A large builder of packaging and handling machines needs an AC servo motor with a holding brake for its feed and lift axes. When power fails, the brake must keep a lifted load where it is. It isn't used for routine stops. The builder reviews its suppliers every year and can switch, so the motor must bolt to existing machines and run on existing amplifiers and cables without rework, and every batch must behave alike.

The maker is a motor works. Final assembly is by hand with one press, and there is no station for selecting shims.

| Need | Target or limit |
|---|---|
| Volume | 12,000 a year |
| Output | 1 kW; 4.78 N m up to 2,000 rpm, 14.3 N m peak, 3,000 rpm at most |
| Amplifier | 200 V three-phase, 6 A rated, 18 A peak |
| Holding with power off | 10 N m at least; slack at the shaft 0.5° at most |
| Brake release | 24 V DC ±10%, 1 A at most |
| Feedback | 2,500 lines a turn, index and commutation signals, RS-422, 5 V |
| Shaft load | 490 N across at mid-key, 98 N along; bearings 20,000 h at 3,000 rpm |
| Machine face | flange 130 square, pilot 110 h7, four M8 on a 145 mm circle, screwed from behind |
| Shaft end | 22 h6 x 50, ending 55 mm before the face; key 8 x 7 x 40; M6 in the end |
| Cable plugs | MIL-DTL-5015 shell 20, 7 and 17 contacts, both from above |
| Room behind the face | 230 mm long, 130 mm wide, 130 mm above the axis without the cable plugs |
| Mass | 8.5 kg at most |
| Environment | 0 to 40 °C, IP65 with plugs mated; all outer metal earthed |

## Design

**What the machine asks of the shaft**

Rated torque at 2,000 rpm is 4.78 × 209 = 1,000 W. The 490 N acts 30 mm before the mounting face. With bearings centred 18 and 153 mm behind it, the front one carries 490 × 183/135 = 664 N and the rear one 174 N. Bending at the shaft's shoulder, 25 mm from the load, is 12.3 N m, or 12 MPa on a 22 mm section. With 7 MPa of shear at peak torque, and both tripled for keyway and fillet, that makes 51 MPa; C45 stands some 250 in reversed bending. Strength is easy. Length, heat and the brake's gap are the hard parts.

**Where the brake goes**

A brake behind the rear bearing is easy to reach, but its dust, heat and stray field sit beside the encoder. I put it in front, between front bearing and stator. Its magnet body then also clamps the front bearing's outer ring. The price is that the rotor must come out to reach the friction disc.

Along the axis, the brake's last screw head ends at 71 mm, the end turns lie between 73.5 and 144.5, the rear bearing between 146 and 160, the encoder between 166 and 201, and the cover ends at 209.

**Torque from a 120 mm stator**

A 130 mm square leaves room for a 120 mm stator in a thin frame. With 34.5 mm magnet radius and a 50 mm stack, the gap works at 4.78/(2π × 0.0345² × 0.05) = 13 kPa, and 38 kPa at peak. The running gap is 0.7 mm.

Coils that span a whole pole have to cross the other phases at each end, which needs longer end turns than coils on single teeth. So I take twelve teeth, eight poles and one coil on each tooth, needle-wound through 3 mm slot mouths.

Thirty-six turns should give 0.85 N m/A hot, an estimate still to be tested. Rated torque then takes 5.6 A and peak 16.8 A. Thirty-two turns would need 6.3 A. At 3,000 rpm the back voltage between lines is 0.85/3 × 314 × √3 = 154 V; forty-eight turns would pass 200 V. Each coil has about 5.3 m of 1.06 mm wire, so the winding loses some 53 W at rated torque.

Both sheets are 0.5 mm M400-50A, stamped from one strip, since the rotor's octagon fits inside the stator's 71 mm bore. The magnets are bonded into shallow seats and banded with glass fibre. At 3,000 rpm each pulls outward with 0.029 × 0.032 × 314² = 91 N.

**Holding 10 N m without shims**

Six springs of 128 N press an armature on a friction disc and a fixed plate. Two faces at a mean radius of 36.5 mm hold 768 × 2 × 0.3 × 0.0365 = 16.8 N m, and still 10 N m if friction falls to 0.18.

The air gap is 0.2 mm. It is the 10 mm spacer less the 4.8 mm armature and the 5 mm disc. All three are finished to thickness, so nobody picks shims. The coil should pull 1,020 N hot at 21.6 V across 0.27 mm, another estimate to be tested, against 768 N of springs.

The disc slides on a hub. A square hub would press its corners into brittle friction compound. Thirty-one spline teeth spread 723 N over about 190 mm², or 4 MPa. Spline play of 0.1 mm at radius 23.25 gives 0.25°; the armature's 0.15 mm on its posts at 47.5 gives 0.18°.

The magnet body is S235, turned from hollow bar. Armature and plate are blanked and ground, hub and spacers sintered.

**Bearings that allow for warm aluminium**

The front 6206 locates the shaft. The rear 6204 floats on a wave spring of 150 to 200 N, which outweighs the 98 N thrust. With thrust and spring acting together, the front bearing's equivalent load is 0.56 × 664 + 1.95 × 298 = 953 N. Its life is (19,500/953)³ million turns, or about 48,000 h at 3,000 rpm. An O-ring round the rear bearing stops its outer ring from creeping.

**A shell that sheds heat and keeps water out**

A die-cast frame 145 mm deep with 1° of draft gains 2.5 mm of wall, all to be bored away. An extruded 6063-T6 profile has no draft and gives the grooves for cooling, so I saw, bore and tap that. Iron would add over 2 kg.

Flange, rear shield, encoder cover and terminal box have bosses and pockets, so they are die-cast in A380 and machined where fits and screws need it. O-rings seal both spigots, flat gaskets seal cover, box and receptacles, and a lip seal runs on the shaft. Bare metal stops limit the gaskets' squeeze and carry earth to box and cover.

The box's four stops are small, and if they corroded, a chafed phase lead could make the box live. So a tinned copper strap, 8 mm wide and 0.8 thick, also joins the box's flank to the frame. It sits outside, where it can be seen and takes no room from the leads, with a screw and a lock washer at each end. Beside its larger hole it keeps 2.8 mm² of copper, against 1 mm² in the earth lead.

**Feedback that tolerates a moving shaft**

A kit encoder needs a steady gap between disc and reader. Over 145 mm, steel and aluminium part by 145 × 12e-6 × 60 = 0.1 mm when warm. I buy a hollow-shaft unit with its own bearings; a leaf spring keeps it from turning.

**Leads that can be seen and unplugged**

Phase leads end in a socket that snaps into a window in the frame. Brake leads run through a glass-fibre tube in a notch in the stator's outside and join the same socket. A plug links it to the power receptacle, with 35 mm of slack in the terminal box. The encoder's loom makes half a turn inside the cover, so the cover comes off before its plug is pulled.

**Rotor last**

Pressing on the rear bearing takes an estimated 5 kN, which mustn't pass through the front bearing's balls. So the rear shield and its bearing are pressed onto the loose rotor first, with the shaft's output end on the anvil. Flange, front bearing and brake are joined, the brake is plugged in, and the frame with its wound stator is lowered. The rotor then goes in between centres, is turned until the hub drops through the disc, and is pressed home with a sleeve backing the front inner ring. Circlip, oil seal, encoder, cover, terminal box and earth strap follow.

**Check against the brief**

- Volume: the tooling suits 12,000 a year; not costed. Whether hand assembly and the one press keep pace has to be worked out.
- Batches alike: not shown; torque per ampere and holding torque need limits for each batch.
- Output and amplifier current: 5.6 A rated and 16.8 A peak by estimate; to be tested, with saturation at peak. What load adds to the 154 V at 3,000 rpm must be calculated against the 200 V.
- Holding: 16.8 N m calculated; to be tested after running in. Slack: 0.43° at nominal sizes; splines and posts still need tolerances that add no more than 0.07°; to be tested with the parts at their limits.
- Brake release: 19 W is 0.8 A at 24 V, and about 0.95 A at 26.4 V and 0 °C with a coil of nominal resistance; the coil's tolerance and lifting hot at 21.6 V are to be tested.
- Feedback: met by the bought encoder, with 2,500 lines, index and 8-pole tracks, RS-422 and 5 V.
- Shaft load and life: met for fatigue, about 48,000 h at the front bearing, the worse of the two; the life of the grease in a warm motor is to be tested.
- Machine face, shaft end and plugs: met in size, with 130 square, 110 h7, 9 mm holes on 145 and 14 mm of room for M8 heads; 22 h6 x 50, key 8 x 7 x 40, M6; shell 20, 7 and 17 pins. I must ask the builder for the cables' pin order.
- Room: met, 209 mm long, 130 wide and 118 above the axis.
- Mass: missed. The sum is about 9.7 kg; the solid brake body alone is 1.1 kg. The excess of 1.2 kg is more than that whole body, so I ask the builder whether the machines can carry 9.7 kg. If not, brake body, shaft and stator core must all lose steel, and brake pull and torque be worked out again.
- Heat: the winding should reach about 104 °C in 40 °C air; to be tested.
- IP65 and earthing: to be tested.

Weak spots still open: each spigot bears on two lands only 1 and 1.5 mm long, either side of its O-ring, and should be longer. Flange and shield keep some square edges, which need radii, and the hole in the box's roof has no draft and must get some. At nominal sizes the brake tolerates only 0.07 mm of wear, and less at the parts' limits, before its gap passes 0.27 mm, so it must stay a holding brake; the wear from power failures in mid-move is to be calculated before release.

The power receptacle's shell has nowhere inside the box to fix an earth lead, but its four screws run into the earthed frame; the resistance of that path must be measured with the thread lock cured.

The model below has no lighter parts yet. I won't release it until either the builder accepts 9.7 kg or the motor is down to 8.5 kg.

design.py (build123d, millimetres) builds the pieces and their assembly, and ends with product, the parts list, where each made piece names the folder of its shop programs. Part 1 of 2:

FILE: design.py
"""AC servo motor, 130 frame, 1 kW, with spring-applied holding brake and optical encoder."""

import math

from build123d import *


# Round pieces are built along their own Z, which points from the shaft end to the encoder; their Y is up.
# A name that ends in _AT is a station on the motor's axis, measured from the mounting face.
BASE = (Align.CENTER, Align.CENTER, Align.MIN)
STOCK = 0.5  # left on castings where they are machined
DRAFT, CORE_DRAFT, CAST_R = 1, 3, 0.8
LEAD_IN = 0.5
PILOT_PLAY = 0.04
CLEARANCE = {3: 3.4, 4: 4.5, 5: 5.5}
PITCH = {3: 0.5, 4: 0.7, 5: 0.8, 6: 1}
DRILL_POINT = 140

# Frame
SIZE = 130
FRAME_AT, FRAME_LENGTH = 15, 145
FACE_WIDTH, CORNER_FOOT, CHANNEL_R = 85, 50, 4  # finned faces, and where the bolt channels between them turn
GROOVES, GROOVE_WIDTH, GROOVE_DEPTH = (19, 25, 31, 37), 3.6, 2.8
FLUTES, FLUTE_PITCH, FLUTE_D = 8, 4, 2
REEDS, REED_PITCH, REED_D, REED_DEPTH, REED_FROM = 7, 1.5, 1, 0.3, 2.5  # fine lines along the walls of the bolt channels
FRONT_BORE, STATOR_BORE = 118, 120
TIE_SCREW = (58, 34)
TIE_THREAD, TIE_DRILL = 12, 15
WINDOW_AT, WINDOW, WINDOW_R = 149, (6.2, 17.2), 1.6  # for the power socket
STATOR_SCREW_AT, STATOR_SCREW_LENGTH = 129, 10  # its tip stands in the stator's top notch
EARTH_AT, EARTH_LUG_T, EARTH_WASHER_T, LUG_REACH, LUG_BARREL = 118, 0.8, 1.2, 6, 6
EARTH_SPOT_D, SPOT_DEPTH = 16, 0.2  # bare spot faces under the earth lug, the earth strap and the terminal box's stops
LABEL_AT, LABEL_LENGTH, LABEL_WIDTH, LABEL_T = 73, 47, 35, 0.3

# Front flange
FLANGE_T, FLANGE_R, FLANGE_EDGE = 12, 17, 0.6
PILOT_D, PILOT_LENGTH = 110, 4
MOUNT_CIRCLE, MOUNT_D = 145, 9  # for ISO 4762 M8 screws on DIN 7980 rings, 12.7 across; the channels leave 14
RING_D, RING_WIDTH, RING_DEPTH = 101, 1, 0.85
POCKETS, POCKET_IN, POCKET_OUT, POCKET_FLOOR_AT = 8, 26.5, 45.5, 6
RIB_T, BOSS_D = 3, 11.5
BRAKE_SCREW_R, BRAKE_HEAD_D, BRAKE_HEAD_DEPTH = 40, 8, 5.2
HEAD_SEAL = (4.5, 7, 1)  # bonded seal under each brake screw
TIE_HEAD_D, TIE_HEAD_DEPTH = 9.5, 5.5
SEAL_AT, SEAL_D, SEAL_WIDTH, SEAL_STOP_D = 3, 45, 5, 42
SPIGOT_LENGTH, SPIGOT_WALL = 6, 3.5
O_CORD, O_GROOVE_WIDTH, O_GROOVE_DEPTH, O_GROOVE_FROM = 1.5, 2, 1.2, 2
HUB_WALL = 4
RELIEF_R, SHALLOW_RELIEF, DEEP_RELIEFS = 60.2, (2.8, -7, 7), [(3.6, 12, 54), (3.6, 65, 78)]  # cored arcs under the frame's end as width, from, to
CORNER_PINS = [(59, 45.5), (45.5, 59)]

# Bearings as bore, outside, width, inner ring's shoulder
FRONT_BEARING, FRONT_BEARING_AT = (30, 62, 16, 40), 10
REAR_BEARING, REAR_BEARING_AT = (20, 47, 14, 28.6), 146
REAR_FLOAT, REAR_HUB_AT = 0.8, 141  # the rear bearing floats between a wave spring and a keeper ring; the toleranced lengths move it by 0.5 at most
WAVE_SPRING, WAVE_TURNS, WAVES, WAVE_ROOM = (39, 46, 0.45), 3, 4, 3.5  # 50 N/mm: 150 to 200 N, less 30 N of O-ring drag, against the rated thrust of 98 N
KEEPER_D, KEEPER_T, KEEPER_GROOVE = 49.5, 1.75, 1.85  # DIN 472, 47
KEEPER_AT = REAR_BEARING_AT - REAR_FLOAT - KEEPER_T
CREEP_RING_AT = REAR_BEARING_AT + REAR_BEARING[2] / 2  # an O-ring in a groove like the keeper's stops the outer ring from creeping in the warm aluminium
SEAT_GROOVES = (KEEPER_AT, CREEP_RING_AT - KEEPER_GROOVE / 2)

# Rear shield and encoder cover
SHIELD_AT, SHIELD_T = FRAME_AT + FRAME_LENGTH, 4
DECK_D, DECK_HEIGHT, DECK_BORE = 82, 2, 36  # pilot for the cover and seat of the encoder
GASKET_T, GASKET_SET = 1, 0.8  # NBR of 50 Shore A, free and squeezed
COVER_AT, COVER_END_AT = SHIELD_AT + SHIELD_T + GASKET_SET, 209
COVER_D, COVER_WALL = 88.5, 3
BLOCK_WIDTH, BLOCK_HEIGHT = 53, 94
PAD_WIDTH, PAD_TOP, PAD_T = 43, 56, 4.5
FINS, FIN_PITCH, FIN_T, FIN_SPAN = 10, 6, 2.8, 89.5
LUG_R, LUG_WIDTH, LUG_T = 53, 12, 6
LUG_STOP_D, LUG_STOP_HOLE_D = 7.6, 8  # bare stops under the lugs earth the cover and limit its gasket's squeeze
COVER_THREAD, COVER_DRILL = 6.5, 8  # blind, so that nothing leaks into the motor

# Terminal box and receptacles (MIL-DTL-5015, MS3102E shell 20)
POWER_AT, SIGNAL_AT = 137, 188
BOX_WIDTH, BOX_HEIGHT, BOX_WALL, BOX_DRAFT, BOX_GASKET_LIP = 44, 28, 3, 2, 2
BOX_SIDE = [(22.5, 0), (21.5, BOX_HEIGHT), (-22, BOX_HEIGHT), (-25, 13), (-28.5, 10.5), (-30, 0)]
BOX_ROOM = [(19.5, 0), (18.5, BOX_HEIGHT - BOX_WALL), (-19.5, BOX_HEIGHT - BOX_WALL), (-22.5, 11), (-26, 8.5), (-27, 0)]
BOX_PILLAR_R, STOP_D, STOP_HOLE_D = 4.5, 5.6, 6  # bare stops on the box's pillars and the cover's pad earth the shells and limit the gaskets' squeeze
MS_FLANGE, MS_FLANGE_T, MS_HOLES, MS_HOLE_D, MS_CUTOUT = 38.1, 4, 29.4, 3.2, 30
MS_THREAD_D, MS_PITCH, MS_BARREL, MS_MOUTH, MS_BLEND = 31.75, 1.41, 19, 27, 1
MS_BACK_D, MS_BACK, MS_CUP = 28.5, 7, 3
MS_SEAL = (3.2, 5.7, 1)  # a bonded seal under each screw's head shuts the way down its hole

# Earth strap, outside, from the frame to a pad on the terminal box's flank
STRAP_SPOT, STRAP_BACK, STRAP_RISE = (-MS_HOLES / 2, GROOVES[2]), 24.5, 10  # lower screw from the power receptacle's axis, face of the pad, upper screw over the lower spot face
STRAP_WIDTH, STRAP_T, STRAP_WASHER = 8, 0.8, (3.1, 5.6, 1)
STRAP_HOLE = STRAP_RISE - SPOT_DEPTH - GASKET_SET  # the upper screw's height over the box's foot
FRAME_STRAP_THREAD, BOX_STRAP_THREAD = (4, 9, 10), (3, 5, 6)  # size, thread, drill; both blind

# Keyed, latching connectors inside: sockets as width, depth, height
POWER_SOCKET, BRAKE_SOCKET, LOOM_SOCKET = (14, 6, 14), (7, 4.6, 9), (22, 4.4, 6)
SOCKET_WALL, PLUG_PLAY, PLUG_NOSE, PLUG_GRIP, BARB = 0.8, 0.1, 4.5, 5, 0.5
POWER_SOCKET_TOP = SIZE / 2 + 2
POWER_WAYS = [(0, -5), (0, -1.5), (0, 2), (-1, 5), (1, 5)]  # U, V, W and the brake's two
LOOM_WAYS, LOOM_PITCH = 15, 1.25

# Stator: twelve teeth with 36 turns each give 0.85 N m an ampere when hot
CORE_AT, SHEETS, SHEET_T = 84, 100, 0.5
CORE_LENGTH = SHEETS * SHEET_T
BOND_PLAY = 0.08
TEETH, TOOTH_WIDTH, TOOTH_FROM, TOOTH_TO, SLOT_MOUTH, SLOT_R, CORE_BORE = 12, 9.5, 37, 52, 3, 0.6, 71
NOTCH_WIDTH, NOTCH_DEPTH = 4.4, 4
LINER_PLAY, LINER_T = 0.05, 0.25  # one paper a slot runs through the core and both insulators: 3 mm of creepage at its ends, 4 under the wedge
LINED = LINER_PLAY + LINER_T
WEDGE_T, WEDGE_REACH, WEDGE_PLAY = 1, 51, 0.5
CAP_D, CAP_T, CHEEK_T, CHEEK_HEIGHT = 111, 3, 1.8, 7.5
LINER_LENGTH = CORE_LENGTH + 2 * CAP_T
PEG_ANGLES, PEG_T, PEG_LENGTH = (90, 210, 330), 2.4, 2.5
COIL_FROM, COIL_TO, COIL_GAP = TOOTH_FROM + LINED + WEDGE_T, 50.7, 2  # twice the gap is the winding needle's lane
CONDUIT, CONDUIT_AT, CONDUIT_R, CONDUIT_ANGLE = (2.4, 2.8, 76), 64, 57.4, 30  # the brake's leads slide in it, past the brake plate and through a notch

# Rotor: at this width of magnet the cogging of its two edges cancels to 2% of rated torque
POLES, CORE_FLAT, MAGNET_WIDTH, MAGNET_R, MAGNET_SUNK, SLEEVE_T = 8, 30, 18.7, 34.5, 1, 0.3
GLUE_LINE = 0.05  # under each magnet
CORE_SEAT_D, TAB_WIDTH, TAB_DEPTH = 35, 6, 2.5
BALANCE_D, BALANCE_T, BALANCE_GRIP = 54, 5, 0.04

# Brake: six springs of 128 N on two faces at radius 36.5 hold 16.8 N m at friction 0.3, and the rated 10 N m at 0.18;
# the coil at 110 C and 21.6 V pulls 1020 N across a gap of 0.27; spline and armature leave 0.4 degrees of play
NOSE_AT, NOSE_LENGTH, NOSE_GAP = FRONT_BEARING_AT + FRONT_BEARING[2], 2, 0.3
BRAKE_AT, BRAKE_LENGTH, BRAKE_D, BRAKE_BORE = NOSE_AT + NOSE_LENGTH, 27, 106, 50
COIL_IN, COIL_OUT, COIL_DEPTH = 32, 42, 16
BRAKE_THREAD, BRAKE_DRILL = 8.4, 9.5
PIN_D, PIN_LENGTH, PIN_SUNK, BOSS_CORE_D = 6, 12, 7.5, 6.6  # the pin clocks the brake and passes its torque to the flange
POST_R, POST_HOLE_D, SPACER_BORE, SPACER_PLAY = 47.5, 8, 4.3, 0.15  # the spacers find the armature's holes before their screws are tightened
SPACER_D = POST_HOLE_D - SPACER_PLAY
SPRINGS, SPRING_D, SPRING_WIRE, SPRING_FITTED, SPRING_FREE, SPRING_COILS, SPRING_POCKET = 6, 7, 1.4, 17, 21.6, 8, 7.6
BRAKE_GAP, ARMATURE_T, DISC_T, DISC_D, PLATE_T = 0.2, 4.8, 5, 85, 3.8
PLATE_D, PLATE_BORE, BRAKE_LEAD_D, BRAKE_LEAD_AT = 109, 68, 6, 44
POLE_AT = BRAKE_AT + BRAKE_LENGTH
ARMATURE_AT = POLE_AT + BRAKE_GAP
DISC_AT = ARMATURE_AT + ARMATURE_T
PLATE_AT = DISC_AT + DISC_T
HUB_AT, HUB_LENGTH, HUB_KEYWAY_TO = 42, 24, 20.3  # the hub is through the disc 2 mm before the front bearing's press fit begins
SPLINE_MODULE, SPLINE_TEETH, SPLINE_ANGLE, SPLINE_PLAY = 1.5, 31, 30, 0.1  # straight flanks
SPLINE_R = SPLINE_MODULE * SPLINE_TEETH / 2
SPLINE_TIP, SPLINE_ROOT, DISC_LEAD_IN = 0.45 * SPLINE_MODULE, 0.6 * SPLINE_MODULE, 0.8

# Encoder: a hollow-shaft unit of size 48, aligned on its own bearings and kept from turning by a leaf spring
ENCODER_AT, ENCODER_D, ENCODER_HEIGHT = SHIELD_AT + SHIELD_T + DECK_HEIGHT, 48, 35
TETHER_HEIGHT, TETHER_WIDTH, TETHER_T, TETHER_SLOT = 10, 18, 0.4, 8  # the slots let it turn so many degrees each way for phasing
ENCODER_SCREW_R, ENCODER_SCREW_ANGLES, ENCODER_WASHER = 32, (0, 180), (3.2, 7, 0.5)
ENCODER_THREAD, ENCODER_DRILL = 6.5, 8.5
QUILL_AT, QUILL_D, QUILL_LENGTH, QUILL_COLLAR_D, QUILL_COLLAR_T = ENCODER_AT + 3, 12, 26, 16, 6
SET_SCREW_AT, SET_SCREW_LENGTH, SET_SCREW_TURNS = QUILL_AT + QUILL_COLLAR_T / 2, 4, (-45, 45)
LOOM_AT, LOOM_MOUTH_R = 189, ENCODER_D / 2 + 1

# Shaft: output end 22 h6 with a key to DIN 6885 A, circlip grooves to DIN 471
SHAFT_AT, SHAFT_D, SHOULDER_AT, SHOULDER_R = -55, 22, -5, 0.6
END_THREAD, END_DRILL, END_SINK = 16, 20, 8.5
KEY, KEY_AT, KEY_SEAT = (8, 7, 40), -30, 4
KEY_GRIP, KEY_SEAT_R, BEARING_GRIP = 0.03, 0.2, 0.01  # key seats P9, bearing seats k5
SEAL_LAND_D = 29.95  # the front bearing passes over it without scoring it
HUB_KEY, HUB_KEY_AT, HUB_KEY_SEAT = (6, 6, 18), HUB_AT + HUB_LENGTH / 2, 3.5
COLLAR_D, NECK_D, STUB_D, STUB_PLAY, STUB_SINK, STUB_END_AT = 39, 26, 8, 0.02, 3.5, 182
CORE_SEAT_END_AT = CORE_AT + CORE_LENGTH + BALANCE_T + 1
CLIP_T, CLIP_GROOVE = 1.5, 1.6
CLIPS = [(FRONT_BEARING[0], 28.6, FRONT_BEARING_AT), (CORE_SEAT_D, 33, HUB_AT)]  # shaft, groove, the face that it holds
SHAFT_STEPS = [  # diameter, and the station at which it ends
    (SHAFT_D, SHOULDER_AT),
    (SEAL_LAND_D, FRONT_BEARING_AT - CLIP_GROOVE),
    (FRONT_BEARING[0] + BEARING_GRIP, NOSE_AT),
    (CORE_SEAT_D - PILOT_PLAY, HUB_AT + HUB_LENGTH),
    (COLLAR_D, CORE_AT - BALANCE_T),
    (CORE_SEAT_D + BALANCE_GRIP, CORE_SEAT_END_AT),
    (NECK_D, REAR_BEARING_AT),
    (REAR_BEARING[0] + BEARING_GRIP, REAR_BEARING_AT + REAR_BEARING[2] + 1),
    (STUB_D - STUB_PLAY, STUB_END_AT),
]


def polar(radius, angle):
    return radius * math.cos(math.radians(angle)), radius * math.sin(math.radians(angle))


def quarters(x, y):
    """A point and its three quarter turns."""
    return [(x, y), (-y, x), (-x, -y), (y, -x)]


DIAGONALS = (45, 135, 225, 315)
MOUNT_HOLES = [polar(MOUNT_CIRCLE / 2, a) for a in DIAGONALS]
FRONT_TIES = quarters(-TIE_SCREW[0], TIE_SCREW[1])
REAR_TIES = quarters(*TIE_SCREW)
BRAKE_SCREWS = [polar(BRAKE_SCREW_R, a) for a in DIAGONALS]
COVER_SCREWS = [polar(LUG_R, a) for a in DIAGONALS]
ENCODER_SCREWS = [polar(ENCODER_SCREW_R, a) for a in ENCODER_SCREW_ANGLES]
BRAKE_PIN = (0, -BRAKE_SCREW_R)
POST_ANGLES = (90, 210, 330)
POSTS = [polar(POST_R, a) for a in POST_ANGLES]
SPRING_SEATS = [polar(POST_R, 360 / SPRINGS * k) for k in range(SPRINGS)]
MS_SCREWS = quarters(MS_HOLES / 2, MS_HOLES / 2)


def on_top(height, z):
    """A plane that looks up, at that height over the axis."""
    return Plane((0, height, z), x_dir=(0, 0, 1), z_dir=(0, 1, 0))


def half_section(points):
    """The (radius, z) outline of a round piece, to be revolved about Z."""
    with BuildSketch(Plane.XZ) as section:
        with BuildLine():
            Polyline(*points, close=True)
        make_face()
    return section.sketch


def drafted(profile, start, end, angle, edge=0):
    """A sketch extruded along Z from start to end, its walls leaning in by the draft angle, its far end rounded by edge."""
    neutral = Plane((0, 0, start), z_dir=(0, 0, end - start))
    with BuildPart() as prisms:
        for face in profile.faces():
            with BuildPart() as prism:
                extrude(Pos(0, 0, start) * face, end - start, dir=(0, 0, 1))
                draft(prism.faces().filter_by(Axis.Z, reverse=True), neutral, angle)
                if edge:
                    fillet(prism.faces().sort_by(Axis.Z, reverse=end > start)[0].edges(), edge)
    return prisms.part


def discs(d, places=((0, 0),)):
    with BuildSketch() as circles:
        with Locations(*places):
            Circle(d / 2)
    return circles.sketch


def point_length(d):
    return d / 2 / math.tan(math.radians(DRILL_POINT / 2))


def tapped_hole(size, thread, drill):
    """A blind tapped hole that goes down from z = 0."""
    core = size - PITCH[size]
    with BuildPart() as hole:
        revolve(half_section([(0, 0), (size / 2, 0), (size / 2, -thread), (core / 2, -thread), (core / 2, -drill), (0, -drill - point_length(core))]), Axis.Z)
    return hole.part


def frame_outline():
    """The square with a channel for a mounting bolt in each corner, shared by the frame and the rear shield."""
    side, face = SIZE / 2, FACE_WIDTH / 2
    corner = [(side, face), (CORNER_FOOT, face), (face, CORNER_FOOT), (face, side)]
    with BuildSketch() as outline:
        Polygon(*[quarters(*p)[k] for k in range(4) for p in corner], align=None)
        fillet([v for v in outline.vertices() if max(abs(v.X), abs(v.Y)) < side - 1], CHANNEL_R)
        fillet([v for v in outline.vertices() if max(abs(v.X), abs(v.Y)) > side - 1], 1)
    return outline.sketch


def frame_section():
    """The extruded profile without its bore: deep grooves on every face, flutes on all but the top, reeded channel walls."""
    with BuildSketch() as section:
        add(frame_outline())
        for angle in (0, 90, 180, 270):
            top = angle == 90
            with Locations(Rot(0, 0, angle) * Pos(SIZE / 2, 0)):
                with Locations([(0, way * y) for y in GROOVES[top:] for way in (1, -1)]):
                    RectangleRounded(2 * GROOVE_DEPTH, GROOVE_WIDTH, 1.2, mode=Mode.SUBTRACT)
                with Locations([(-REED_FROM - k * REED_PITCH, way * (FACE_WIDTH / 2 + REED_D / 2 - REED_DEPTH)) for k in range(REEDS) for way in (1, -1)]):
                    Circle(REED_D / 2, mode=Mode.SUBTRACT)
                if not top:
                    with GridLocations(0, FLUTE_PITCH, 1, FLUTES):
                        Circle(FLUTE_D / 2, mode=Mode.SUBTRACT)
    return section.sketch


def make_frame():
    front, rear, shoulder = FRONT_BORE / 2, STATOR_BORE / 2, CORE_AT - FRAME_AT
    with BuildPart() as frame:
        extrude(frame_section(), FRAME_LENGTH)
        # stepped bore with a lead-in for the O-ring at each end
        revolve(half_section([(0, 0), (front + LEAD_IN, 0), (front, 2 * LEAD_IN), (front, shoulder), (rear, shoulder),
                              (rear, FRAME_LENGTH - 2 * LEAD_IN), (rear + LEAD_IN, FRAME_LENGTH), (0, FRAME_LENGTH)]), Axis.Z, mode=Mode.SUBTRACT)
        tie_hole = tapped_hole(5, TIE_THREAD, TIE_DRILL)
        with Locations([Location((x, y, 0), (180, 0, 0)) for x, y in FRONT_TIES] + [Pos(x, y, FRAME_LENGTH) for x, y in REAR_TIES]):
            add(tie_hole, mode=Mode.SUBTRACT)
        # under the terminal box: its four threads, the socket's window, the threads of the earth and stator screws, and the spot faces
        top = on_top(SIZE / 2, POWER_AT - FRAME_AT)
        with BuildSketch(top):
            with Locations(MS_SCREWS):
                Circle(3 / 2)
            with Locations((WINDOW_AT - POWER_AT, 0)):
                RectangleRounded(*WINDOW, WINDOW_R)
            with Locations((EARTH_AT - POWER_AT, 0), (STATOR_SCREW_AT - POWER_AT, 0)):
                Circle(4 / 2)
        extrude(amount=-10, mode=Mode.SUBTRACT)
        with BuildSketch(top):
            with Locations(MS_SCREWS):
                Circle(STOP_HOLE_D / 2)
            with Locations((EARTH_AT - POWER_AT, 0), STRAP_SPOT):
                Circle(EARTH_SPOT_D / 2)
        extrude(amount=-SPOT_DEPTH, mode=Mode.SUBTRACT)
        with Locations(top.location * Pos(*STRAP_SPOT)):  # beside the box, in a groove that the earth strap bridges
            add(tapped_hole(*FRAME_STRAP_THREAD), mode=Mode.SUBTRACT)
    return frame.part


def spigot_outline(bore, face, way):
    """A shield's spigot from its root on the face to its tip, with the O-ring's groove."""
    r, root = (bore - PILOT_PLAY) / 2, bore / 2 - O_GROOVE_DEPTH
    groove_to = O_GROOVE_FROM + O_GROOVE_WIDTH
    steps = [(r, 0), (r, O_GROOVE_FROM), (root, O_GROOVE_FROM), (root, groove_to), (r, groove_to), (r, SPIGOT_LENGTH - LEAD_IN), (r - LEAD_IN, SPIGOT_LENGTH)]
    return [(radius, face + way * z) for radius, z in steps]


def flange_pockets():
    """Eight pockets between ribs, every other rib with a boss."""
    with BuildSketch() as pockets:
        Circle(POCKET_OUT)
        Circle(POCKET_IN, mode=Mode.SUBTRACT)
        with PolarLocations(POCKET_OUT / 2, POCKETS):
            Rectangle(POCKET_OUT + 2, RIB_T, mode=Mode.SUBTRACT)
        with PolarLocations(BRAKE_SCREW_R, 4, DIAGONALS[0]):
            Circle(BOSS_D / 2, mode=Mode.SUBTRACT)
        fillet(pockets.vertices(), 1.5)
    return pockets.sketch


def relief_arc(width, start, end):
    with BuildSketch() as slot:
        SlotArc(Edge.make_circle(RELIEF_R + width / 2, start_angle=start, end_angle=end), width)
    return slot.sketch


def front_flange_casting():
    """The flange as it leaves the die, parted at the mounting face."""
    nose, back, web, hub_end = -PILOT_LENGTH - STOCK, FRAME_AT + STOCK, FRONT_BEARING_AT, BRAKE_AT - NOSE_GAP + STOCK
    seat, room, spigot_end = FRONT_BEARING[1] / 2, FRONT_BORE / 2 - SPIGOT_WALL, FRAME_AT + SPIGOT_LENGTH
    seal, stop, seal_floor = SEAL_D / 2, SEAL_STOP_D / 2, SEAL_AT + SEAL_WIDTH - STOCK
    side, face = SIZE / 2 + 2, FACE_WIDTH / 2
    with BuildSketch() as square:
        RectangleRounded(SIZE, SIZE, FLANGE_R)
    with BuildSketch() as channels:
        with PolarLocations(0, 4):
            Polygon((side, face), (side, side), (face, side), (face, CORNER_FOOT), (CORNER_FOOT, face), align=None)
        fillet([v for v in channels.vertices() if max(abs(v.X), abs(v.Y)) < side - 1], CHANNEL_R)
    with BuildSketch() as hub:
        Circle(seat + HUB_WALL + STOCK)
        with Locations(*BRAKE_SCREWS, BRAKE_PIN):
            Circle(BOSS_D / 2 + STOCK)
        fillet([v for v in hub.vertices() if abs(v.Y) > 1 and math.hypot(v.X, v.Y) < BRAKE_SCREW_R], 2)
    with BuildSketch() as relief:
        for arc in DEEP_RELIEFS:
            add(relief_arc(*arc))
        add(discs(8, [TIE_SCREW]))
        fillet(relief.vertices().sort_by_distance((*polar(RELIEF_R, 30), 0))[:2], 1)
    with BuildPart() as casting:
        add(drafted(square.sketch, -STOCK, back, DRAFT))
        add(drafted(channels.sketch, back, FLANGE_T, CORE_DRAFT), mode=Mode.SUBTRACT)
        add(drafted(discs(PILOT_D + 2 * STOCK), -STOCK, nose, 2 * DRAFT))
        add(drafted(flange_pockets(), nose, POCKET_FLOOR_AT, CORE_DRAFT, CAST_R), mode=Mode.SUBTRACT)
        # behind: spigot, bearing hub and the cored bosses of the brake's screws and pin
        add(drafted(discs(FRONT_BORE + 2 * STOCK), back, spigot_end, 2 * DRAFT))
        revolve(half_section([(0, spigot_end), (room + 0.5, spigot_end), (room - 0.5, 3), (POCKET_OUT + 4, 3), (POCKET_OUT + 3, web), (0, web)]), Axis.Z, mode=Mode.SUBTRACT)
        add(drafted(hub.sketch, web, hub_end, 2 * DRAFT))
        revolve(half_section([(0, nose), (seal - 0.2, nose), (seal - 0.8, seal_floor), (stop - STOCK, seal_floor), (stop - STOCK, web + STOCK),
                              (seat - 0.9, web + STOCK), (seat - 0.2, hub_end), (0, hub_end)]), Axis.Z, mode=Mode.SUBTRACT)
        add(drafted(discs(BOSS_CORE_D, BRAKE_SCREWS), hub_end, 4.5, 2 * DRAFT, CAST_R), mode=Mode.SUBTRACT)
        add(drafted(discs(BOSS_CORE_D, [BRAKE_PIN]), hub_end, web + 1, 2 * DRAFT, CAST_R), mode=Mode.SUBTRACT)
        # cored leads for the drills, and cores that thin the heavy places under the frame's end
        add(drafted(discs(MOUNT_D - STOCK, MOUNT_HOLES), FLANGE_T, -STOCK, CORE_DRAFT), mode=Mode.SUBTRACT)
        add(drafted(discs(TIE_HEAD_D - STOCK, FRONT_TIES), -STOCK, TIE_HEAD_DEPTH - STOCK, CORE_DRAFT + 1), mode=Mode.SUBTRACT)
        add(drafted(discs(CLEARANCE[5] - STOCK, FRONT_TIES), back, TIE_HEAD_DEPTH + 2, CORE_DRAFT), mode=Mode.SUBTRACT)
        with PolarLocations(0, 4):
            add(drafted(relief.sketch, back, 3.5, CORE_DRAFT, 0.6), mode=Mode.SUBTRACT)
            add(drafted(relief_arc(*SHALLOW_RELIEF), back, 6, CORE_DRAFT, 0.6), mode=Mode.SUBTRACT)
            add(drafted(discs(4, CORNER_PINS), FLANGE_T, 4, CORE_DRAFT, CAST_R), mode=Mode.SUBTRACT)
    return casting.part


def make_front_flange():
    pilot, seat, hub_end = PILOT_D / 2, FRONT_BEARING[1] / 2, BRAKE_AT - NOSE_GAP
    seal, stop, ring = SEAL_D / 2, SEAL_STOP_D / 2, RING_D / 2
    spigot = spigot_outline(FRONT_BORE, FRAME_AT, 1)
    with BuildSketch() as rim:
        RectangleRounded(SIZE + 2, SIZE + 2, FLANGE_R + 1)
    with BuildPart() as bevel:  # round the mounting face
        extrude(rim.sketch, FLANGE_EDGE + 1)
        add(drafted(rim.sketch, FLANGE_EDGE + 1, 0, 45), mode=Mode.SUBTRACT)
    with BuildPart() as flange:
        add(front_flange_casting())
        # all that is turned: face and pilot, seal and bearing seats, hub end, spigot
        revolve(half_section([(SIZE, 0), (pilot, 0), (pilot, LEAD_IN - PILOT_LENGTH), (pilot - LEAD_IN, -PILOT_LENGTH),
                              (ring + RING_WIDTH / 2, -PILOT_LENGTH), (ring, RING_DEPTH - PILOT_LENGTH), (ring - RING_WIDTH / 2, -PILOT_LENGTH),
                              (seal + LEAD_IN, -PILOT_LENGTH), (seal, 2 * LEAD_IN - PILOT_LENGTH), (seal, SEAL_AT + SEAL_WIDTH), (stop, SEAL_AT + SEAL_WIDTH),
                              (stop, FRONT_BEARING_AT), (seat, FRONT_BEARING_AT), (seat, hub_end - LEAD_IN), (seat + LEAD_IN, hub_end),
                              (spigot[-1][0], hub_end), *spigot[::-1], (SIZE, FRAME_AT)]), Axis.Z, mode=Mode.INTERSECT)
        add(bevel.part, mode=Mode.SUBTRACT)
        with Locations(MOUNT_HOLES):
            Hole(MOUNT_D / 2)
        with Locations([Location((x, y, 0), (180, 0, 0)) for x, y in FRONT_TIES]):
            CounterBoreHole(CLEARANCE[5] / 2, TIE_HEAD_D / 2, TIE_HEAD_DEPTH)
        with Locations([Location((x, y, -PILOT_LENGTH), (180, 0, 0)) for x, y in BRAKE_SCREWS]):
            CounterBoreHole(CLEARANCE[4] / 2, BRAKE_HEAD_D / 2, BRAKE_HEAD_DEPTH)
    return flange.part


def rear_shield_casting():
    """The shield as it leaves the die, parted at its back; z = 0 is the face that meets the frame."""
    seat, room, bore = REAR_BEARING[1] / 2, STATOR_BORE / 2 - SPIGOT_WALL, DECK_BORE / 2 - STOCK
    hub_end, back = REAR_HUB_AT - SHIELD_AT - STOCK, SHIELD_T + STOCK
    with BuildSketch() as pockets:  # between eight ribs, round the bosses of the cover's and the encoder's screws
        Circle(room)
        Circle(seat + HUB_WALL + 1, mode=Mode.SUBTRACT)
        with PolarLocations(room / 2, POCKETS):
            Rectangle(room + 2, RIB_T, mode=Mode.SUBTRACT)
        with PolarLocations(LUG_R, 4, DIAGONALS[0]):
            Circle(4.5, mode=Mode.SUBTRACT)
        with Locations([Rot(0, 0, a) * Pos(ENCODER_SCREW_R - 3, 0) for a in ENCODER_SCREW_ANGLES]):
            SlotCenterToCenter(6, 7, mode=Mode.SUBTRACT)
        fillet(pockets.vertices(), 1.5)
    with BuildPart() as casting:
        add(drafted(frame_outline(), back, -STOCK, 2 * DRAFT))
        # deck, spigot and bearing hub
        add(drafted(discs(DECK_D + 2 * STOCK), back, back + DECK_HEIGHT, CORE_DRAFT))
        add(drafted(discs(STATOR_BORE + 2 * STOCK), -STOCK, -SPIGOT_LENGTH, 2 * DRAFT))
        add(drafted(pockets.sketch, -SPIGOT_LENGTH, 1, CORE_DRAFT + 1, CAST_R), mode=Mode.SUBTRACT)
        add(drafted(discs(2 * (seat + HUB_WALL + STOCK)), -SPIGOT_LENGTH, hub_end, 2 * DRAFT))
        revolve(half_section([(0, hub_end), (seat - 0.2, hub_end), (seat - 0.9, WAVE_ROOM - STOCK), (bore, WAVE_ROOM - STOCK),
                              (bore - 0.3, back), (bore, back + DECK_HEIGHT), (0, back + DECK_HEIGHT)]), Axis.Z, mode=Mode.SUBTRACT)
    return casting.part


def make_rear_shield():
    seat, bore, deck = REAR_BEARING[1] / 2, DECK_BORE / 2, DECK_D / 2
    hub_end, top = REAR_HUB_AT - SHIELD_AT, SHIELD_T + DECK_HEIGHT
    spigot = spigot_outline(STATOR_BORE, 0, -1)
    with BuildPart() as shield:
        add(rear_shield_casting())
        revolve(half_section([(SIZE, 0), *spigot, (spigot[-1][0], hub_end), (seat + LEAD_IN, hub_end), (seat, hub_end + LEAD_IN), (seat, WAVE_ROOM), (bore, WAVE_ROOM),
                              (bore, top), (deck - LEAD_IN, top), (deck, top - LEAD_IN), (deck, SHIELD_T), (SIZE, SHIELD_T)]), Axis.Z, mode=Mode.INTERSECT)
        with Locations([(0, 0, at - SHIELD_AT) for at in SEAT_GROOVES]):
            Cylinder(KEEPER_D / 2, KEEPER_GROOVE, align=BASE, mode=Mode.SUBTRACT)
        with Locations(REAR_TIES):
            Hole(CLEARANCE[5] / 2)
        with Locations([(x, y, SHIELD_T) for x, y in COVER_SCREWS]):
            add(tapped_hole(4, COVER_THREAD, COVER_DRILL), mode=Mode.SUBTRACT)
        with Locations([(x, y, top) for x, y in ENCODER_SCREWS]):
            add(tapped_hole(3, ENCODER_THREAD, ENCODER_DRILL), mode=Mode.SUBTRACT)
    return shield.part


def cover_outlines(inset, top):
    """Drum, upright block and receptacle pad, at the cover's mouth."""
    with BuildSketch() as block:
        RectangleRounded(BLOCK_WIDTH - 2 * inset, BLOCK_HEIGHT - 2 * inset, 2)
    with BuildSketch() as pad:
        RectangleRounded(PAD_WIDTH - 2 * inset, top, 2, align=(Align.CENTER, Align.MIN))
    return discs(COVER_D - 2 * inset), block.sketch, pad.sketch


def cover_lugs():
    with BuildSketch() as lugs:
        with PolarLocations(LUG_R - LUG_WIDTH / 2, 4, DIAGONALS[0]):
            SlotCenterToCenter(LUG_WIDTH, LUG_WIDTH)
    return lugs.sketch


def encoder_cover_casting():
    """The cover as it leaves the die, parted at its mouth."""
    length = COVER_END_AT - COVER_AT
    drum, *blocks = cover_outlines(0, PAD_TOP + GASKET_SET + 1)
    with BuildSketch() as finned:
        add(drum)
        with GridLocations(0, FIN_PITCH, 1, FINS):
            Rectangle(FIN_SPAN, FIN_T)
        fillet([v for v in finned.vertices() if abs(v.X) < FIN_SPAN / 2 - 2], CAST_R)
    with BuildPart() as casting:
        for outline in (finned.sketch, *blocks):
            add(drafted(outline, 0, length, DRAFT))
        add(drafted(cover_lugs(), 0, LUG_T, 2 * DRAFT))
        add(drafted(discs(LUG_STOP_D, COVER_SCREWS), 0, -GASKET_SET, CORE_DRAFT))
        for outline in cover_outlines(COVER_WALL, PAD_TOP - PAD_T + STOCK):
            add(drafted(outline, 0, length - COVER_WALL, 1.5 * DRAFT, CAST_R), mode=Mode.SUBTRACT)
    return casting.part


def make_encoder_cover():
    with BuildPart() as cover:
        add(encoder_cover_casting())
        pad = on_top(PAD_TOP, SIGNAL_AT - COVER_AT)
        split(bisect_by=pad, keep=Keep.BOTTOM)
        extrude(pad * discs(STOP_D, MS_SCREWS), GASKET_SET)
        with BuildSketch(pad):
            Circle(MS_CUTOUT / 2)
            with Locations(MS_SCREWS):
                Circle(3 / 2)
        extrude(amount=PAD_T + 3, both=True, mode=Mode.SUBTRACT)
        with Locations(COVER_SCREWS):
            Hole(CLEARANCE[4] / 2)
    return cover.part


def box_body(side, width):
    """The terminal box's stepped side view, between two drafted flanks."""
    height = side[1][1]
    with BuildPart() as body:
        extrude(half_section(side), width, both=True)
        with BuildSketch(Plane.YZ):
            Trapezoid(width, height + 1, 90 - BOX_DRAFT, align=(Align.CENTER, Align.MIN))
        extrude(amount=width, both=True, mode=Mode.INTERSECT)
        fillet([e for e in body.edges() if e.center().Z > 1], 1.2)
    return body.part


def box_room():
    """The hollow of the terminal box, between the four pillars that its screws pass through."""
    reach = (MS_HOLES + BOX_WIDTH) / 2 - BOX_PILLAR_R
    with BuildSketch() as pillars:
        with Locations((reach, reach), (reach, -reach)):
            RectangleRounded(BOX_WIDTH, BOX_WIDTH, BOX_PILLAR_R)
        with Locations((-MS_HOLES / 2, reach), (-MS_HOLES / 2, -reach)):
            SlotOverall(BOX_WIDTH, 2 * BOX_PILLAR_R, rotation=90)
    with BuildPart() as room:
        add(box_body(BOX_ROOM, BOX_WIDTH - 2 * BOX_WALL + 1))
        add(drafted(pillars.sketch, 0, BOX_HEIGHT, -BOX_DRAFT), mode=Mode.SUBTRACT)
    return room.part


def terminal_box_casting():
    """The box as it leaves the die, parted at its foot."""
    with BuildSketch() as pad:  # for the earth strap, outside a pillar
        with Locations((STRAP_SPOT[0], STRAP_BACK + STOCK)):
            Rectangle(STRAP_WIDTH + 1, 5, align=(Align.CENTER, Align.MAX))
    with BuildPart() as casting:
        add(box_body(BOX_SIDE, BOX_WIDTH))
        add(drafted(pad.sketch, 0, STRAP_HOLE + STRAP_WIDTH / 2, BOX_DRAFT))
        add(box_room(), mode=Mode.SUBTRACT)
        with Locations((0, 0, BOX_HEIGHT)):
            Hole(MS_CUTOUT / 2, BOX_WALL)
        for face, way, height in ((0, -1, GASKET_SET + SPOT_DEPTH), (BOX_HEIGHT, 1, GASKET_SET)):  # stops, and cored leads for the drill
            tip = face + way * height
            add(drafted(discs(STOP_D, MS_SCREWS), face, tip, CORE_DRAFT))
            add(drafted(discs(CLEARANCE[3] + 0.2, MS_SCREWS), tip, face - way * 12, 1.5 * DRAFT), mode=Mode.SUBTRACT)
    return casting.part


def make_terminal_box():
    with BuildPart() as box:
        add(terminal_box_casting())
        pad = Plane((STRAP_SPOT[0], STRAP_BACK, STRAP_HOLE), z_dir=(0, 1, 0))
        split(bisect_by=pad, keep=Keep.BOTTOM)
        with Locations(pad):
            add(tapped_hole(*BOX_STRAP_THREAD), mode=Mode.SUBTRACT)
        with Locations(MS_SCREWS):
            Hole(CLEARANCE[3] / 2)
    return box.part


def make_box_gasket():
    rear, front = BOX_SIDE[0][0], BOX_SIDE[-1][0] - BOX_GASKET_LIP
    with BuildPart() as gasket:
        with BuildSketch():
            with Locations(((rear + front) / 2, 0)):
                RectangleRounded(rear - front, BOX_WIDTH, 1.2)
                RectangleRounded(rear - front - 10, MS_HOLES - 2 * BOX_PILLAR_R, 1.5, mode=Mode.SUBTRACT)
            with Locations(MS_SCREWS):
                Circle(STOP_HOLE_D / 2, mode=Mode.SUBTRACT)
        extrude(amount=GASKET_T)
    return gasket.part


def make_receptacle_gasket():
    with BuildPart() as gasket:
        with BuildSketch():
            RectangleRounded(MS_FLANGE, MS_FLANGE, 3.5)
            Circle(MS_CUTOUT / 2, mode=Mode.SUBTRACT)
            with Locations(MS_SCREWS):
                Circle(STOP_HOLE_D / 2, mode=Mode.SUBTRACT)
        extrude(amount=GASKET_T)
    return gasket.part


def make_cover_gasket():
    with BuildPart() as gasket:
        with BuildSketch():
            add(cover_outlines(0, PAD_TOP))
            add(cover_lugs())
            Circle(COVER_D / 2 - COVER_WALL, mode=Mode.SUBTRACT)
            with Locations(COVER_SCREWS):
                Circle(LUG_STOP_HOLE_D / 2, mode=Mode.SUBTRACT)
        extrude(amount=GASKET_T)
    return gasket.part


def make_nameplate():
    with BuildPart() as plate:
        with BuildSketch():
            RectangleRounded(LABEL_LENGTH, LABEL_WIDTH, 2)
        extrude(amount=LABEL_T)
    return plate.part


POWER_PINS = [polar(7.5, 60 * k) for k in range(6)] + [(0, 0)]
SIGNAL_PINS = [polar(9.5, 360 / 11 * k) for k in range(11)] + [polar(4.8, 72 * k) for k in range(5)] + [(0, 0)]


def make_receptacle(pins, pin_d):
    """MS3102E sealed box receptacle, shell 20, with its 1 1/4-18 UNEF coupling thread; z = 0 is the back of its flange."""
    crest, mouth, top = MS_THREAD_D / 2, MS_MOUTH / 2, MS_FLANGE_T + MS_BARREL
    root, insert = crest - 0.7, top - 15
    thread = [(root if k % 2 == 0 else crest, MS_FLANGE_T + 2.5 + k * MS_PITCH / 2) for k in range(22)]
    with BuildSketch(Plane.XZ) as barrel:
        Polygon((0, -MS_BACK), (MS_BACK_D / 2, -MS_BACK), (MS_BACK_D / 2, 1), (root + 2, 1), (root + 2, MS_FLANGE_T), (root, MS_FLANGE_T), *thread,
                (crest, top), (mouth, top), (mouth, insert), (0, insert), align=None)
        fillet([barrel.vertices().sort_by_distance(corner)[0] for corner in ((root, MS_FLANGE_T, 0), (crest, top, 0))], MS_BLEND)
    with BuildPart() as receptacle:
        with BuildSketch():
            RectangleRounded(MS_FLANGE, MS_FLANGE, 3.5)
            with Locations(MS_SCREWS):
                Circle(MS_HOLE_D / 2, mode=Mode.SUBTRACT)
        extrude(amount=MS_FLANGE_T)
        revolve(barrel.sketch, Axis.Z)
        with Locations((mouth - 0.5, 0, insert)):
            Box(2, 2, top - insert - 1, align=BASE)  # polarising key
        with Locations([(x, y, -MS_BACK - MS_CUP) for x, y in pins]):
            Cylinder(pin_d / 2, MS_CUP + MS_BACK + top - 3, align=BASE)
    return receptacle.part


def key_outline(key, grip=0):
    with BuildSketch() as outline:
        SlotCenterToCenter(key[2] - key[0], key[0] - grip)
    return outline.sketch


def key_seat(key, grip=0):
    with BuildPart() as seat:
        extrude(key_outline(key, grip), key[1])
        fillet(seat.edges().group_by(Axis.Z)[0], KEY_SEAT_R)
    return seat.part


def shaft_outline():
    """(radius, station) from the output end to the encoder's stub, with a chamfer on every outer corner."""
    points = [(SHAFT_D / 2 - 1, SHAFT_AT), (SHAFT_D / 2, SHAFT_AT + 1)]
    for (d, end), (following, _) in zip(SHAFT_STEPS, SHAFT_STEPS[1:]):
        r, after = d / 2, following / 2
        ramp = 3 * LEAD_IN if end == SHOULDER_AT else LEAD_IN  # the oil seal's lip rides up the first
        shoulder = [(after - LEAD_IN, end)] if after - r > LEAD_IN else []
        points += [(r, end), *shoulder, (after, end + ramp)] if after > r else [(r, end - LEAD_IN), (r - LEAD_IN, end), (after, end)]
    stub = points[-1][0]
    return points + [(stub, STUB_END_AT - LEAD_IN), (stub - LEAD_IN, STUB_END_AT)]


def make_shaft():
    with BuildPart() as shaft:
        revolve(half_section([(0, SHAFT_AT), *shaft_outline(), (0, STUB_END_AT)]), Axis.Z)
        fillet(shaft.edges().filter_by(GeomType.CIRCLE).filter_by_position(Axis.Z, SHOULDER_AT, SHOULDER_AT).sort_by(SortBy.RADIUS)[0], SHOULDER_R)
        for d, groove, face in CLIPS:
            revolve(half_section([(groove / 2, face), (d, face), (d, face - CLIP_GROOVE), (groove / 2, face - CLIP_GROOVE)]), Axis.Z, mode=Mode.SUBTRACT)
        for key, floor, at in ((KEY, SHAFT_D / 2 - KEY_SEAT, KEY_AT), (HUB_KEY, CORE_SEAT_D / 2 - HUB_KEY_SEAT, HUB_KEY_AT)):
            with Locations(on_top(floor, at)):
                add(key_seat(key, KEY_GRIP), mode=Mode.SUBTRACT)
        with Locations(on_top(CORE_SEAT_D / 2 - TAB_DEPTH, (CORE_AT + CORE_SEAT_END_AT) / 2)):  # keyway for the rotor sheets' tabs
            add(key_seat((TAB_WIDTH, TAB_DEPTH + 1, CORE_SEAT_END_AT - CORE_AT + TAB_WIDTH)), mode=Mode.SUBTRACT)
        with Locations(Location((0, 0, SHAFT_AT), (180, 0, 0))):
            add(tapped_hole(6, END_THREAD, END_DRILL), mode=Mode.SUBTRACT)
        with Locations((0, 0, SHAFT_AT)):
            Cone(END_SINK / 2, 0, END_SINK / 2, align=BASE, mode=Mode.SUBTRACT)
        revolve(half_section([(0, STUB_END_AT), (STUB_SINK / 2, STUB_END_AT), (0, STUB_END_AT - STUB_SINK * math.sin(math.radians(60)))]), Axis.Z, mode=Mode.SUBTRACT)  # centre hole
    return shaft.part


def make_key(key):
    with BuildPart() as feather:
        extrude(key_outline(key), key[1])
        chamfer(feather.edges().filter_by(Plane.XY), 0.3)
    return feather.part


def make_ring(bore, outside, height):
    with BuildPart() as ring:
        Cylinder(outside / 2, height, align=BASE)
        Hole(bore / 2)
    return ring.part


def make_cap_screw(size, length):
    """ISO 4762."""
    head, socket = {3: (5.5, 2.5), 4: (7, 3), 5: (8.5, 4)}[size]
    with BuildPart() as screw:
        Cylinder(head / 2, size, align=BASE)
        chamfer(screw.edges().sort_by(Axis.Z)[-1], size / 10)
        with Locations((0, 0, -length)):
            Cylinder(size / 2, length, align=BASE)
        with BuildSketch(Plane.XY.offset(size)):
            RegularPolygon(socket / 2, 6, major_radius=False)
        extrude(amount=-0.55 * size, mode=Mode.SUBTRACT)
    return screw.part


def make_button_screw(length):
    """ISO 7380, M4."""
    with BuildPart() as screw:
        with BuildSketch(Plane.XZ):
            with BuildLine():
                Polyline((1.6, 2.2), (0, 2.2), (0, -length), (2, -length), (2, 0), (3.8, 0), (3.8, 0.3))
                RadiusArc((1.6, 2.2), (3.8, 0.3), 4.5)
            make_face()
        revolve(axis=Axis.Z)
        with BuildSketch(Plane.XY.offset(2.2)):
            RegularPolygon(2.5 / 2, 6, major_radius=False)
        extrude(amount=-1.3, mode=Mode.SUBTRACT)
    return screw.part


def slot_outline(inset):
    """A winding slot that lies along +X, between the parallel flanks of two teeth."""
    half = 180 / TEETH
    near, far, flank = TOOTH_FROM + inset, TOOTH_TO - inset, TOOTH_WIDTH / 2 + inset
    low, high = (Vector(along_tooth, flank).rotate(Axis.Z, -half) for along_tooth in (near, far))
    slant = math.cos(math.radians(half))
    with BuildSketch() as slot:
        Polygon((near / slant, 0), (low.X, low.Y), (high.X, high.Y), (far / slant, 0), (high.X, -high.Y), (low.X, -low.Y), align=None)
        if inset < SLOT_R:
            fillet([v for v in slot.vertices() if abs(v.Y) > 1], SLOT_R - inset)
    return slot.sketch


def open_slot(inset):
    with BuildSketch() as slot:
        add(slot_outline(inset))
        with Locations((TOOTH_FROM + 1, 0)):
            Rectangle(6, SLOT_MOUTH)
    return slot.sketch


def open_slots():
    """All slots with their mouths."""
    with BuildSketch() as slots:
        with PolarLocations(0, TEETH, 180 / TEETH):
            add(open_slot(0))
    return slots.sketch


def lead_notches():
    """Notches behind every second tooth: for the stator screw, the insulators' pegs and the conduit of the brake's leads."""
    with BuildSketch() as notches:
        with PolarLocations(STATOR_BORE / 2, TEETH // 2, 90):
            RectangleRounded(2 * NOTCH_DEPTH, NOTCH_WIDTH, 1)
    return notches.sketch


def make_stator_sheet():
    with BuildPart() as sheet:
        with BuildSketch():
            Circle((STATOR_BORE - BOND_PLAY) / 2)
            Circle(CORE_BORE / 2, mode=Mode.SUBTRACT)
            add(open_slots(), mode=Mode.SUBTRACT)
            add(lead_notches(), mode=Mode.SUBTRACT)
        extrude(amount=SHEET_T)
    return sheet.part


def make_insulator():
    """Covers one end of the stator core, located by three pegs in its notches; z = 0 is the core's end."""
    peg_from, peg_width = STATOR_BORE / 2 - NOTCH_DEPTH + 2 * LINER_PLAY, NOTCH_WIDTH - 4 * LINER_PLAY
    saddles = (CONDUIT_ANGLE, 180 - CONDUIT_ANGLE)  # for the conduit, one for each end of the core
    with BuildSketch() as pegs:
        with Locations([Rot(0, 0, a) * Pos(peg_from + PEG_T / 2, 0) for a in PEG_ANGLES]):
            RectangleRounded(PEG_T, peg_width, 1)
    with BuildSketch() as cheeks:
        with PolarLocations(COIL_FROM - CHEEK_T / 2, TEETH):
            Rectangle(CHEEK_T, TOOTH_WIDTH)
        with PolarLocations(COIL_TO + CHEEK_T / 2, TEETH):
            Rectangle(CHEEK_T, TOOTH_WIDTH)
    with BuildPart() as insulator:
        with BuildSketch():
            Circle(CAP_D / 2)
            with Locations([Rot(0, 0, a) * Pos(peg_from, 0) for a in (*PEG_ANGLES, *saddles)]):
                RectangleRounded(2 * PEG_T + 0.4, 2 * NOTCH_WIDTH, 1.5)
            with Locations([Rot(0, 0, a) * Pos(CONDUIT_R + 2, 0) for a in saddles]):
                SlotCenterToCenter(4, CONDUIT[1] + 2 * LINER_PLAY, mode=Mode.SUBTRACT)
            Circle(CORE_BORE / 2 + 0.2, mode=Mode.SUBTRACT)
            add(open_slots(), mode=Mode.SUBTRACT)
        extrude(amount=CAP_T)
        add(drafted(pegs.sketch, 0, -PEG_LENGTH, DRAFT, LEAD_IN))
        add(drafted(cheeks.sketch, CAP_T, CAP_T + CHEEK_HEIGHT, DRAFT))
    return insulator.part


def make_slot_liner():
    with BuildPart() as liner:
        with BuildSketch():
            add(slot_outline(LINER_PLAY))
            add(open_slot(LINED), mode=Mode.SUBTRACT)
        extrude(amount=LINER_LENGTH)
    return liner.part


def wedge_section():
    """Its foot laps the paper on both sides of the slot's mouth; its stem stands between the two phases."""
    with BuildSketch() as section:
        for way in (1, -1):
            edge, middle = TOOTH_WIDTH / 2 + LINED + WEDGE_PLAY, math.tan(math.pi / TEETH)
            under, over = COIL_FROM - WEDGE_T, COIL_FROM
            with Locations(Rot(0, 0, -way * 180 / TEETH)):
                Polygon(*[(under, way * edge), (over, way * edge), (over, way * over * middle), (under, way * under * middle)][::way], align=None)
        with Locations((WEDGE_REACH, 0)):
            Rectangle(WEDGE_REACH - COIL_FROM - WEDGE_T, WEDGE_T, align=(Align.MAX, Align.CENTER))
    return section.sketch


def make_slot_wedge():
    with BuildPart() as wedge:
        extrude(wedge_section(), LINER_LENGTH)
    return wedge.part

def coil_build(radius):
    """How deep the turns lie on a tooth at that distance from the axis."""
    return radius * math.tan(math.pi / TEETH) - COIL_GAP - TOOTH_WIDTH / 2 - LINED


def make_stator_coil():
    """The envelope of the turns round a tooth that points along +X."""
    width, length = TOOTH_WIDTH + 2 * LINED, LINER_LENGTH
    with BuildPart() as coil:
        for radius in (COIL_FROM, COIL_TO):
            build = coil_build(radius)
            with BuildSketch(Plane.YZ.offset(radius)):
                RectangleRounded(width + 2 * build, length + 2 * build, build)
        loft(ruled=True)
        Box(2 * TOOTH_TO, width, length, mode=Mode.SUBTRACT)
    return coil.part


def make_rotor_sheet():
    with BuildPart() as sheet:
        with BuildSketch():
            RegularPolygon(CORE_FLAT + MAGNET_SUNK, POLES, major_radius=False, rotation=180 / POLES)
            with PolarLocations(CORE_FLAT - GLUE_LINE + 2, POLES):
                Rectangle(4, MAGNET_WIDTH + 0.2, mode=Mode.SUBTRACT)
            Circle((CORE_SEAT_D + BALANCE_GRIP + BOND_PLAY) / 2, mode=Mode.SUBTRACT)
            with Locations((0, CORE_SEAT_D / 2 + 0.3)):
                RectangleRounded(TAB_WIDTH - 0.1, 2 * TAB_DEPTH, 0.5)
        extrude(amount=SHEET_T)
    return sheet.part


def make_magnet():
    with BuildPart() as magnet:
        with BuildSketch():
            Circle(MAGNET_R)
            with Locations((0, CORE_FLAT)):
                Rectangle(MAGNET_WIDTH, MAGNET_R, align=(Align.CENTER, Align.MIN), mode=Mode.INTERSECT)
        extrude(amount=CORE_LENGTH)
    return magnet.part


def compact(outline, length):
    """A pressed powder part whose end chamfers stop at a flat, so that the punches have no feather edge."""
    with BuildSketch() as land:
        add(outline)
        offset(amount=-0.2, kind=Kind.INTERSECTION)
    with BuildPart() as pressed:
        extrude(Pos(0, 0, LEAD_IN) * outline, length - 2 * LEAD_IN)
        add(drafted(land.sketch, LEAD_IN, 0, 45))
        add(drafted(land.sketch, length - LEAD_IN, length, 45))
    return pressed.part


def make_balance_ring(bore=CORE_SEAT_D):
    with BuildSketch() as outline:
        Circle(BALANCE_D / 2)
        Circle(bore / 2, mode=Mode.SUBTRACT)
    return compact(outline.sketch, BALANCE_T)


def make_brake_body():
    """The brake's pot magnet; its nose (z < 0) clamps the front bearing's outer ring."""
    bore, nose, rim = BRAKE_BORE / 2, (FRONT_BEARING[1] - PILOT_PLAY) / 2, BRAKE_D / 2
    floor = BRAKE_LENGTH - COIL_DEPTH
    with BuildPart() as body:
        revolve(half_section([(bore, -NOSE_LENGTH), (nose - LEAD_IN, -NOSE_LENGTH), (nose, LEAD_IN - NOSE_LENGTH), (nose, 0), (rim - LEAD_IN, 0), (rim, LEAD_IN),
                              (rim, BRAKE_LENGTH - LEAD_IN), (rim - LEAD_IN, BRAKE_LENGTH), (COIL_OUT, BRAKE_LENGTH), (COIL_OUT, floor), (COIL_IN, floor),
                              (COIL_IN, BRAKE_LENGTH), (bore, BRAKE_LENGTH)]), Axis.Z)
        with Locations([(x, y, BRAKE_LENGTH) for x, y in SPRING_SEATS]):
            Hole(SPRING_POCKET / 2, SPRING_FITTED - BRAKE_GAP)
        with Locations([(x, y, BRAKE_LENGTH) for x, y in POSTS], [Location((x, y, 0), (180, 0, 0)) for x, y in BRAKE_SCREWS]):
            add(tapped_hole(4, BRAKE_THREAD, BRAKE_DRILL), mode=Mode.SUBTRACT)
        with Locations(BRAKE_PIN):
            Cylinder(PIN_D / 2, PIN_SUNK, align=BASE, mode=Mode.SUBTRACT)
            with Locations((0, 0, PIN_SUNK)):
                Cone(PIN_D / 2, 0, point_length(PIN_D), align=BASE, mode=Mode.SUBTRACT)
        with BuildSketch(Plane((*polar(rim, CONDUIT_ANGLE), BRAKE_LEAD_AT - BRAKE_AT), z_dir=polar(-1, CONDUIT_ANGLE))):  # the socket's stem is potted in this hole with the coil
            Circle(BRAKE_LEAD_D / 2)
        extrude(amount=rim - COIL_OUT + 1, mode=Mode.SUBTRACT)
    return body.part


def make_spring_pin():
    """ISO 8752, as it sits in its hole."""
    with BuildPart() as pin:
        Cylinder(PIN_D / 2, PIN_LENGTH, align=BASE)
        chamfer(pin.edges().filter_by(GeomType.CIRCLE), LEAD_IN)
        Hole(PIN_D / 2 - 1.2)
        Box(0.5, PIN_D, PIN_LENGTH, align=(Align.CENTER, Align.MIN, Align.MIN), mode=Mode.SUBTRACT)
    return pin.part


def make_brake_spacer():
    with BuildPart() as spacer:
        Cylinder(SPACER_D / 2, PLATE_AT - POLE_AT, align=BASE)
        Hole(SPACER_BORE / 2)
    return spacer.part


def make_brake_spring():
    with BuildPart() as spring:
        Cylinder(SPRING_D / 2, SPRING_FITTED, align=BASE)
        Hole(SPRING_D / 2 - SPRING_WIRE)
    return spring.part


def make_armature():
    with BuildPart() as armature:
        Cylinder(BRAKE_D / 2, ARMATURE_T, align=BASE)
        Hole(BRAKE_BORE / 2)
        with Locations(POSTS):
            Hole(POST_HOLE_D / 2)
    return armature.part


def make_brake_plate():
    with BuildPart() as plate:
        Cylinder(PLATE_D / 2, PLATE_T, align=BASE)
        Hole(PLATE_BORE / 2)
        with Locations(POSTS):
            Hole(CLEARANCE[4] / 2)
    return plate.part


def spline_outline(below, above, play=0):
    """Teeth that reach so far below and above the pitch circle, one of them on +Y."""
    half, lean = (math.pi * SPLINE_MODULE / 2 - play) / 2, math.tan(math.radians(SPLINE_ANGLE))
    flank = [(SPLINE_R + h, half - h * lean) for h in (-below, above)]
    tooth = [(r, -w) for r, w in flank] + flank[::-1]
    with BuildSketch() as outline:
        Polygon(*[Vector(p).rotate(Axis.Z, 90 + 360 / SPLINE_TEETH * k) for k in range(SPLINE_TEETH) for p in tooth], align=None)
    return outline.sketch


def brake_disc_moulding(stock):
    """With stock on each face and in its bore, whose mouths are the spline's lead-in."""
    rim, bore, mouth = DISC_D / 2, SPLINE_R - SPLINE_TIP - 0.2, SPLINE_R - SPLINE_TIP + DISC_LEAD_IN + stock
    taper = (DISC_T / 2 + stock) * math.tan(math.radians(DRAFT))
    face = [(bore + taper, mouth - bore - taper - stock), (mouth, -stock), (rim - taper, -stock)]
    with BuildPart() as disc:
        revolve(half_section([(bore, DISC_T / 2), *face, (rim, DISC_T / 2), *[(r, DISC_T - z) for r, z in face[::-1]]]), Axis.Z)
    return disc.part


def make_brake_disc():
    with BuildPart() as disc:
        add(brake_disc_moulding(0))
        extrude(spline_outline(SPLINE_TIP, SPLINE_ROOT), DISC_T, mode=Mode.SUBTRACT)
    return disc.part


def make_brake_hub(bore=CORE_SEAT_D):
    with BuildSketch() as outline:
        add(spline_outline(SPLINE_ROOT, SPLINE_TIP, SPLINE_PLAY))
        Circle(bore / 2, mode=Mode.SUBTRACT)
    with BuildPart() as hub:
        add(compact(outline.sketch, HUB_LENGTH))
        Box(HUB_KEY[0] + PILOT_PLAY, HUB_KEYWAY_TO, HUB_LENGTH, align=(Align.CENTER, Align.MIN, Align.MIN), mode=Mode.SUBTRACT)
    return hub.part


def plug_nose(size, play=0):
    """One cut corner keys it."""
    with BuildSketch() as nose:
        Rectangle(size[0] - 2 * SOCKET_WALL - play, size[1] - 2 * SOCKET_WALL - play)
        chamfer(nose.vertices().sort_by_distance((size[0], size[1], 0))[0], 1)
    return nose.sketch


def socket_shroud(size):
    """With a window for the plug's latch; z = 0 is its mouth."""
    with BuildPart() as shroud:
        Box(*size, align=(Align.CENTER, Align.CENTER, Align.MAX))
        extrude(plug_nose(size), -PLUG_NOSE - PLUG_PLAY, mode=Mode.SUBTRACT)
        with Locations((0, -size[1] / 2, -PLUG_NOSE / 2)):
            Box(2 + PLUG_PLAY, 4 * SOCKET_WALL, 2 + PLUG_PLAY, mode=Mode.SUBTRACT)
    return shroud.part


def make_plug(size):
    flank, latch = SOCKET_WALL + (PLUG_PLAY - size[1]) / 2, -PLUG_NOSE / 2
    with BuildPart() as plug:
        Box(size[0], size[1], PLUG_GRIP, align=BASE)
        extrude(plug_nose(size, PLUG_PLAY), -PLUG_NOSE)
        with BuildSketch(Plane.YZ):
            Polygon((flank, latch - 1), (flank, latch + 1), (flank - BARB, latch + 1), align=None)
        extrude(amount=1, both=True)
    return plug.part


def make_power_socket():
    """Pushed up through the frame's window until its feet meet the bore and its two barbed arms spring out on top."""
    side, arm, top = POWER_SOCKET[0] / 2, WINDOW[1] / 2 - PLUG_PLAY, SIZE / 2 - POWER_SOCKET_TOP
    toe = arm + 2
    under = math.sqrt((STATOR_BORE / 2) ** 2 - toe ** 2) - POWER_SOCKET_TOP
    with BuildPart() as socket:
        add(socket_shroud(POWER_SOCKET))
        with BuildSketch(Plane.XZ):
            Polygon((side, under - 2), (toe, under - 2), (toe, under), (arm, under), (arm, top), (arm + PLUG_PLAY + BARB, top), (arm - PLUG_PLAY, 0),
                    (arm - SOCKET_WALL, 0), (arm - SOCKET_WALL, under), (side, under), align=None)
            mirror(about=Plane.YZ)
        extrude(amount=WINDOW[0] / 2 - WINDOW_R, both=True)
    return socket.part


def make_brake_socket():
    """Lies on the brake's rim; the coil's ends come up through its stem."""
    with BuildPart() as socket:
        add(socket_shroud(BRAKE_SOCKET))
        with BuildSketch(on_top(BRAKE_SOCKET[1] / 2, -BRAKE_SOCKET[2] / 2)):
            Circle((BRAKE_LEAD_D - BOND_PLAY) / 2)
        extrude(amount=BRAKE_LEAD_D)
    return socket.part


LOOM_MOUTH = Plane((0, -LOOM_MOUTH_R, LOOM_AT - ENCODER_AT), x_dir=(0, 0, 1), z_dir=(0, -1, 0)).location
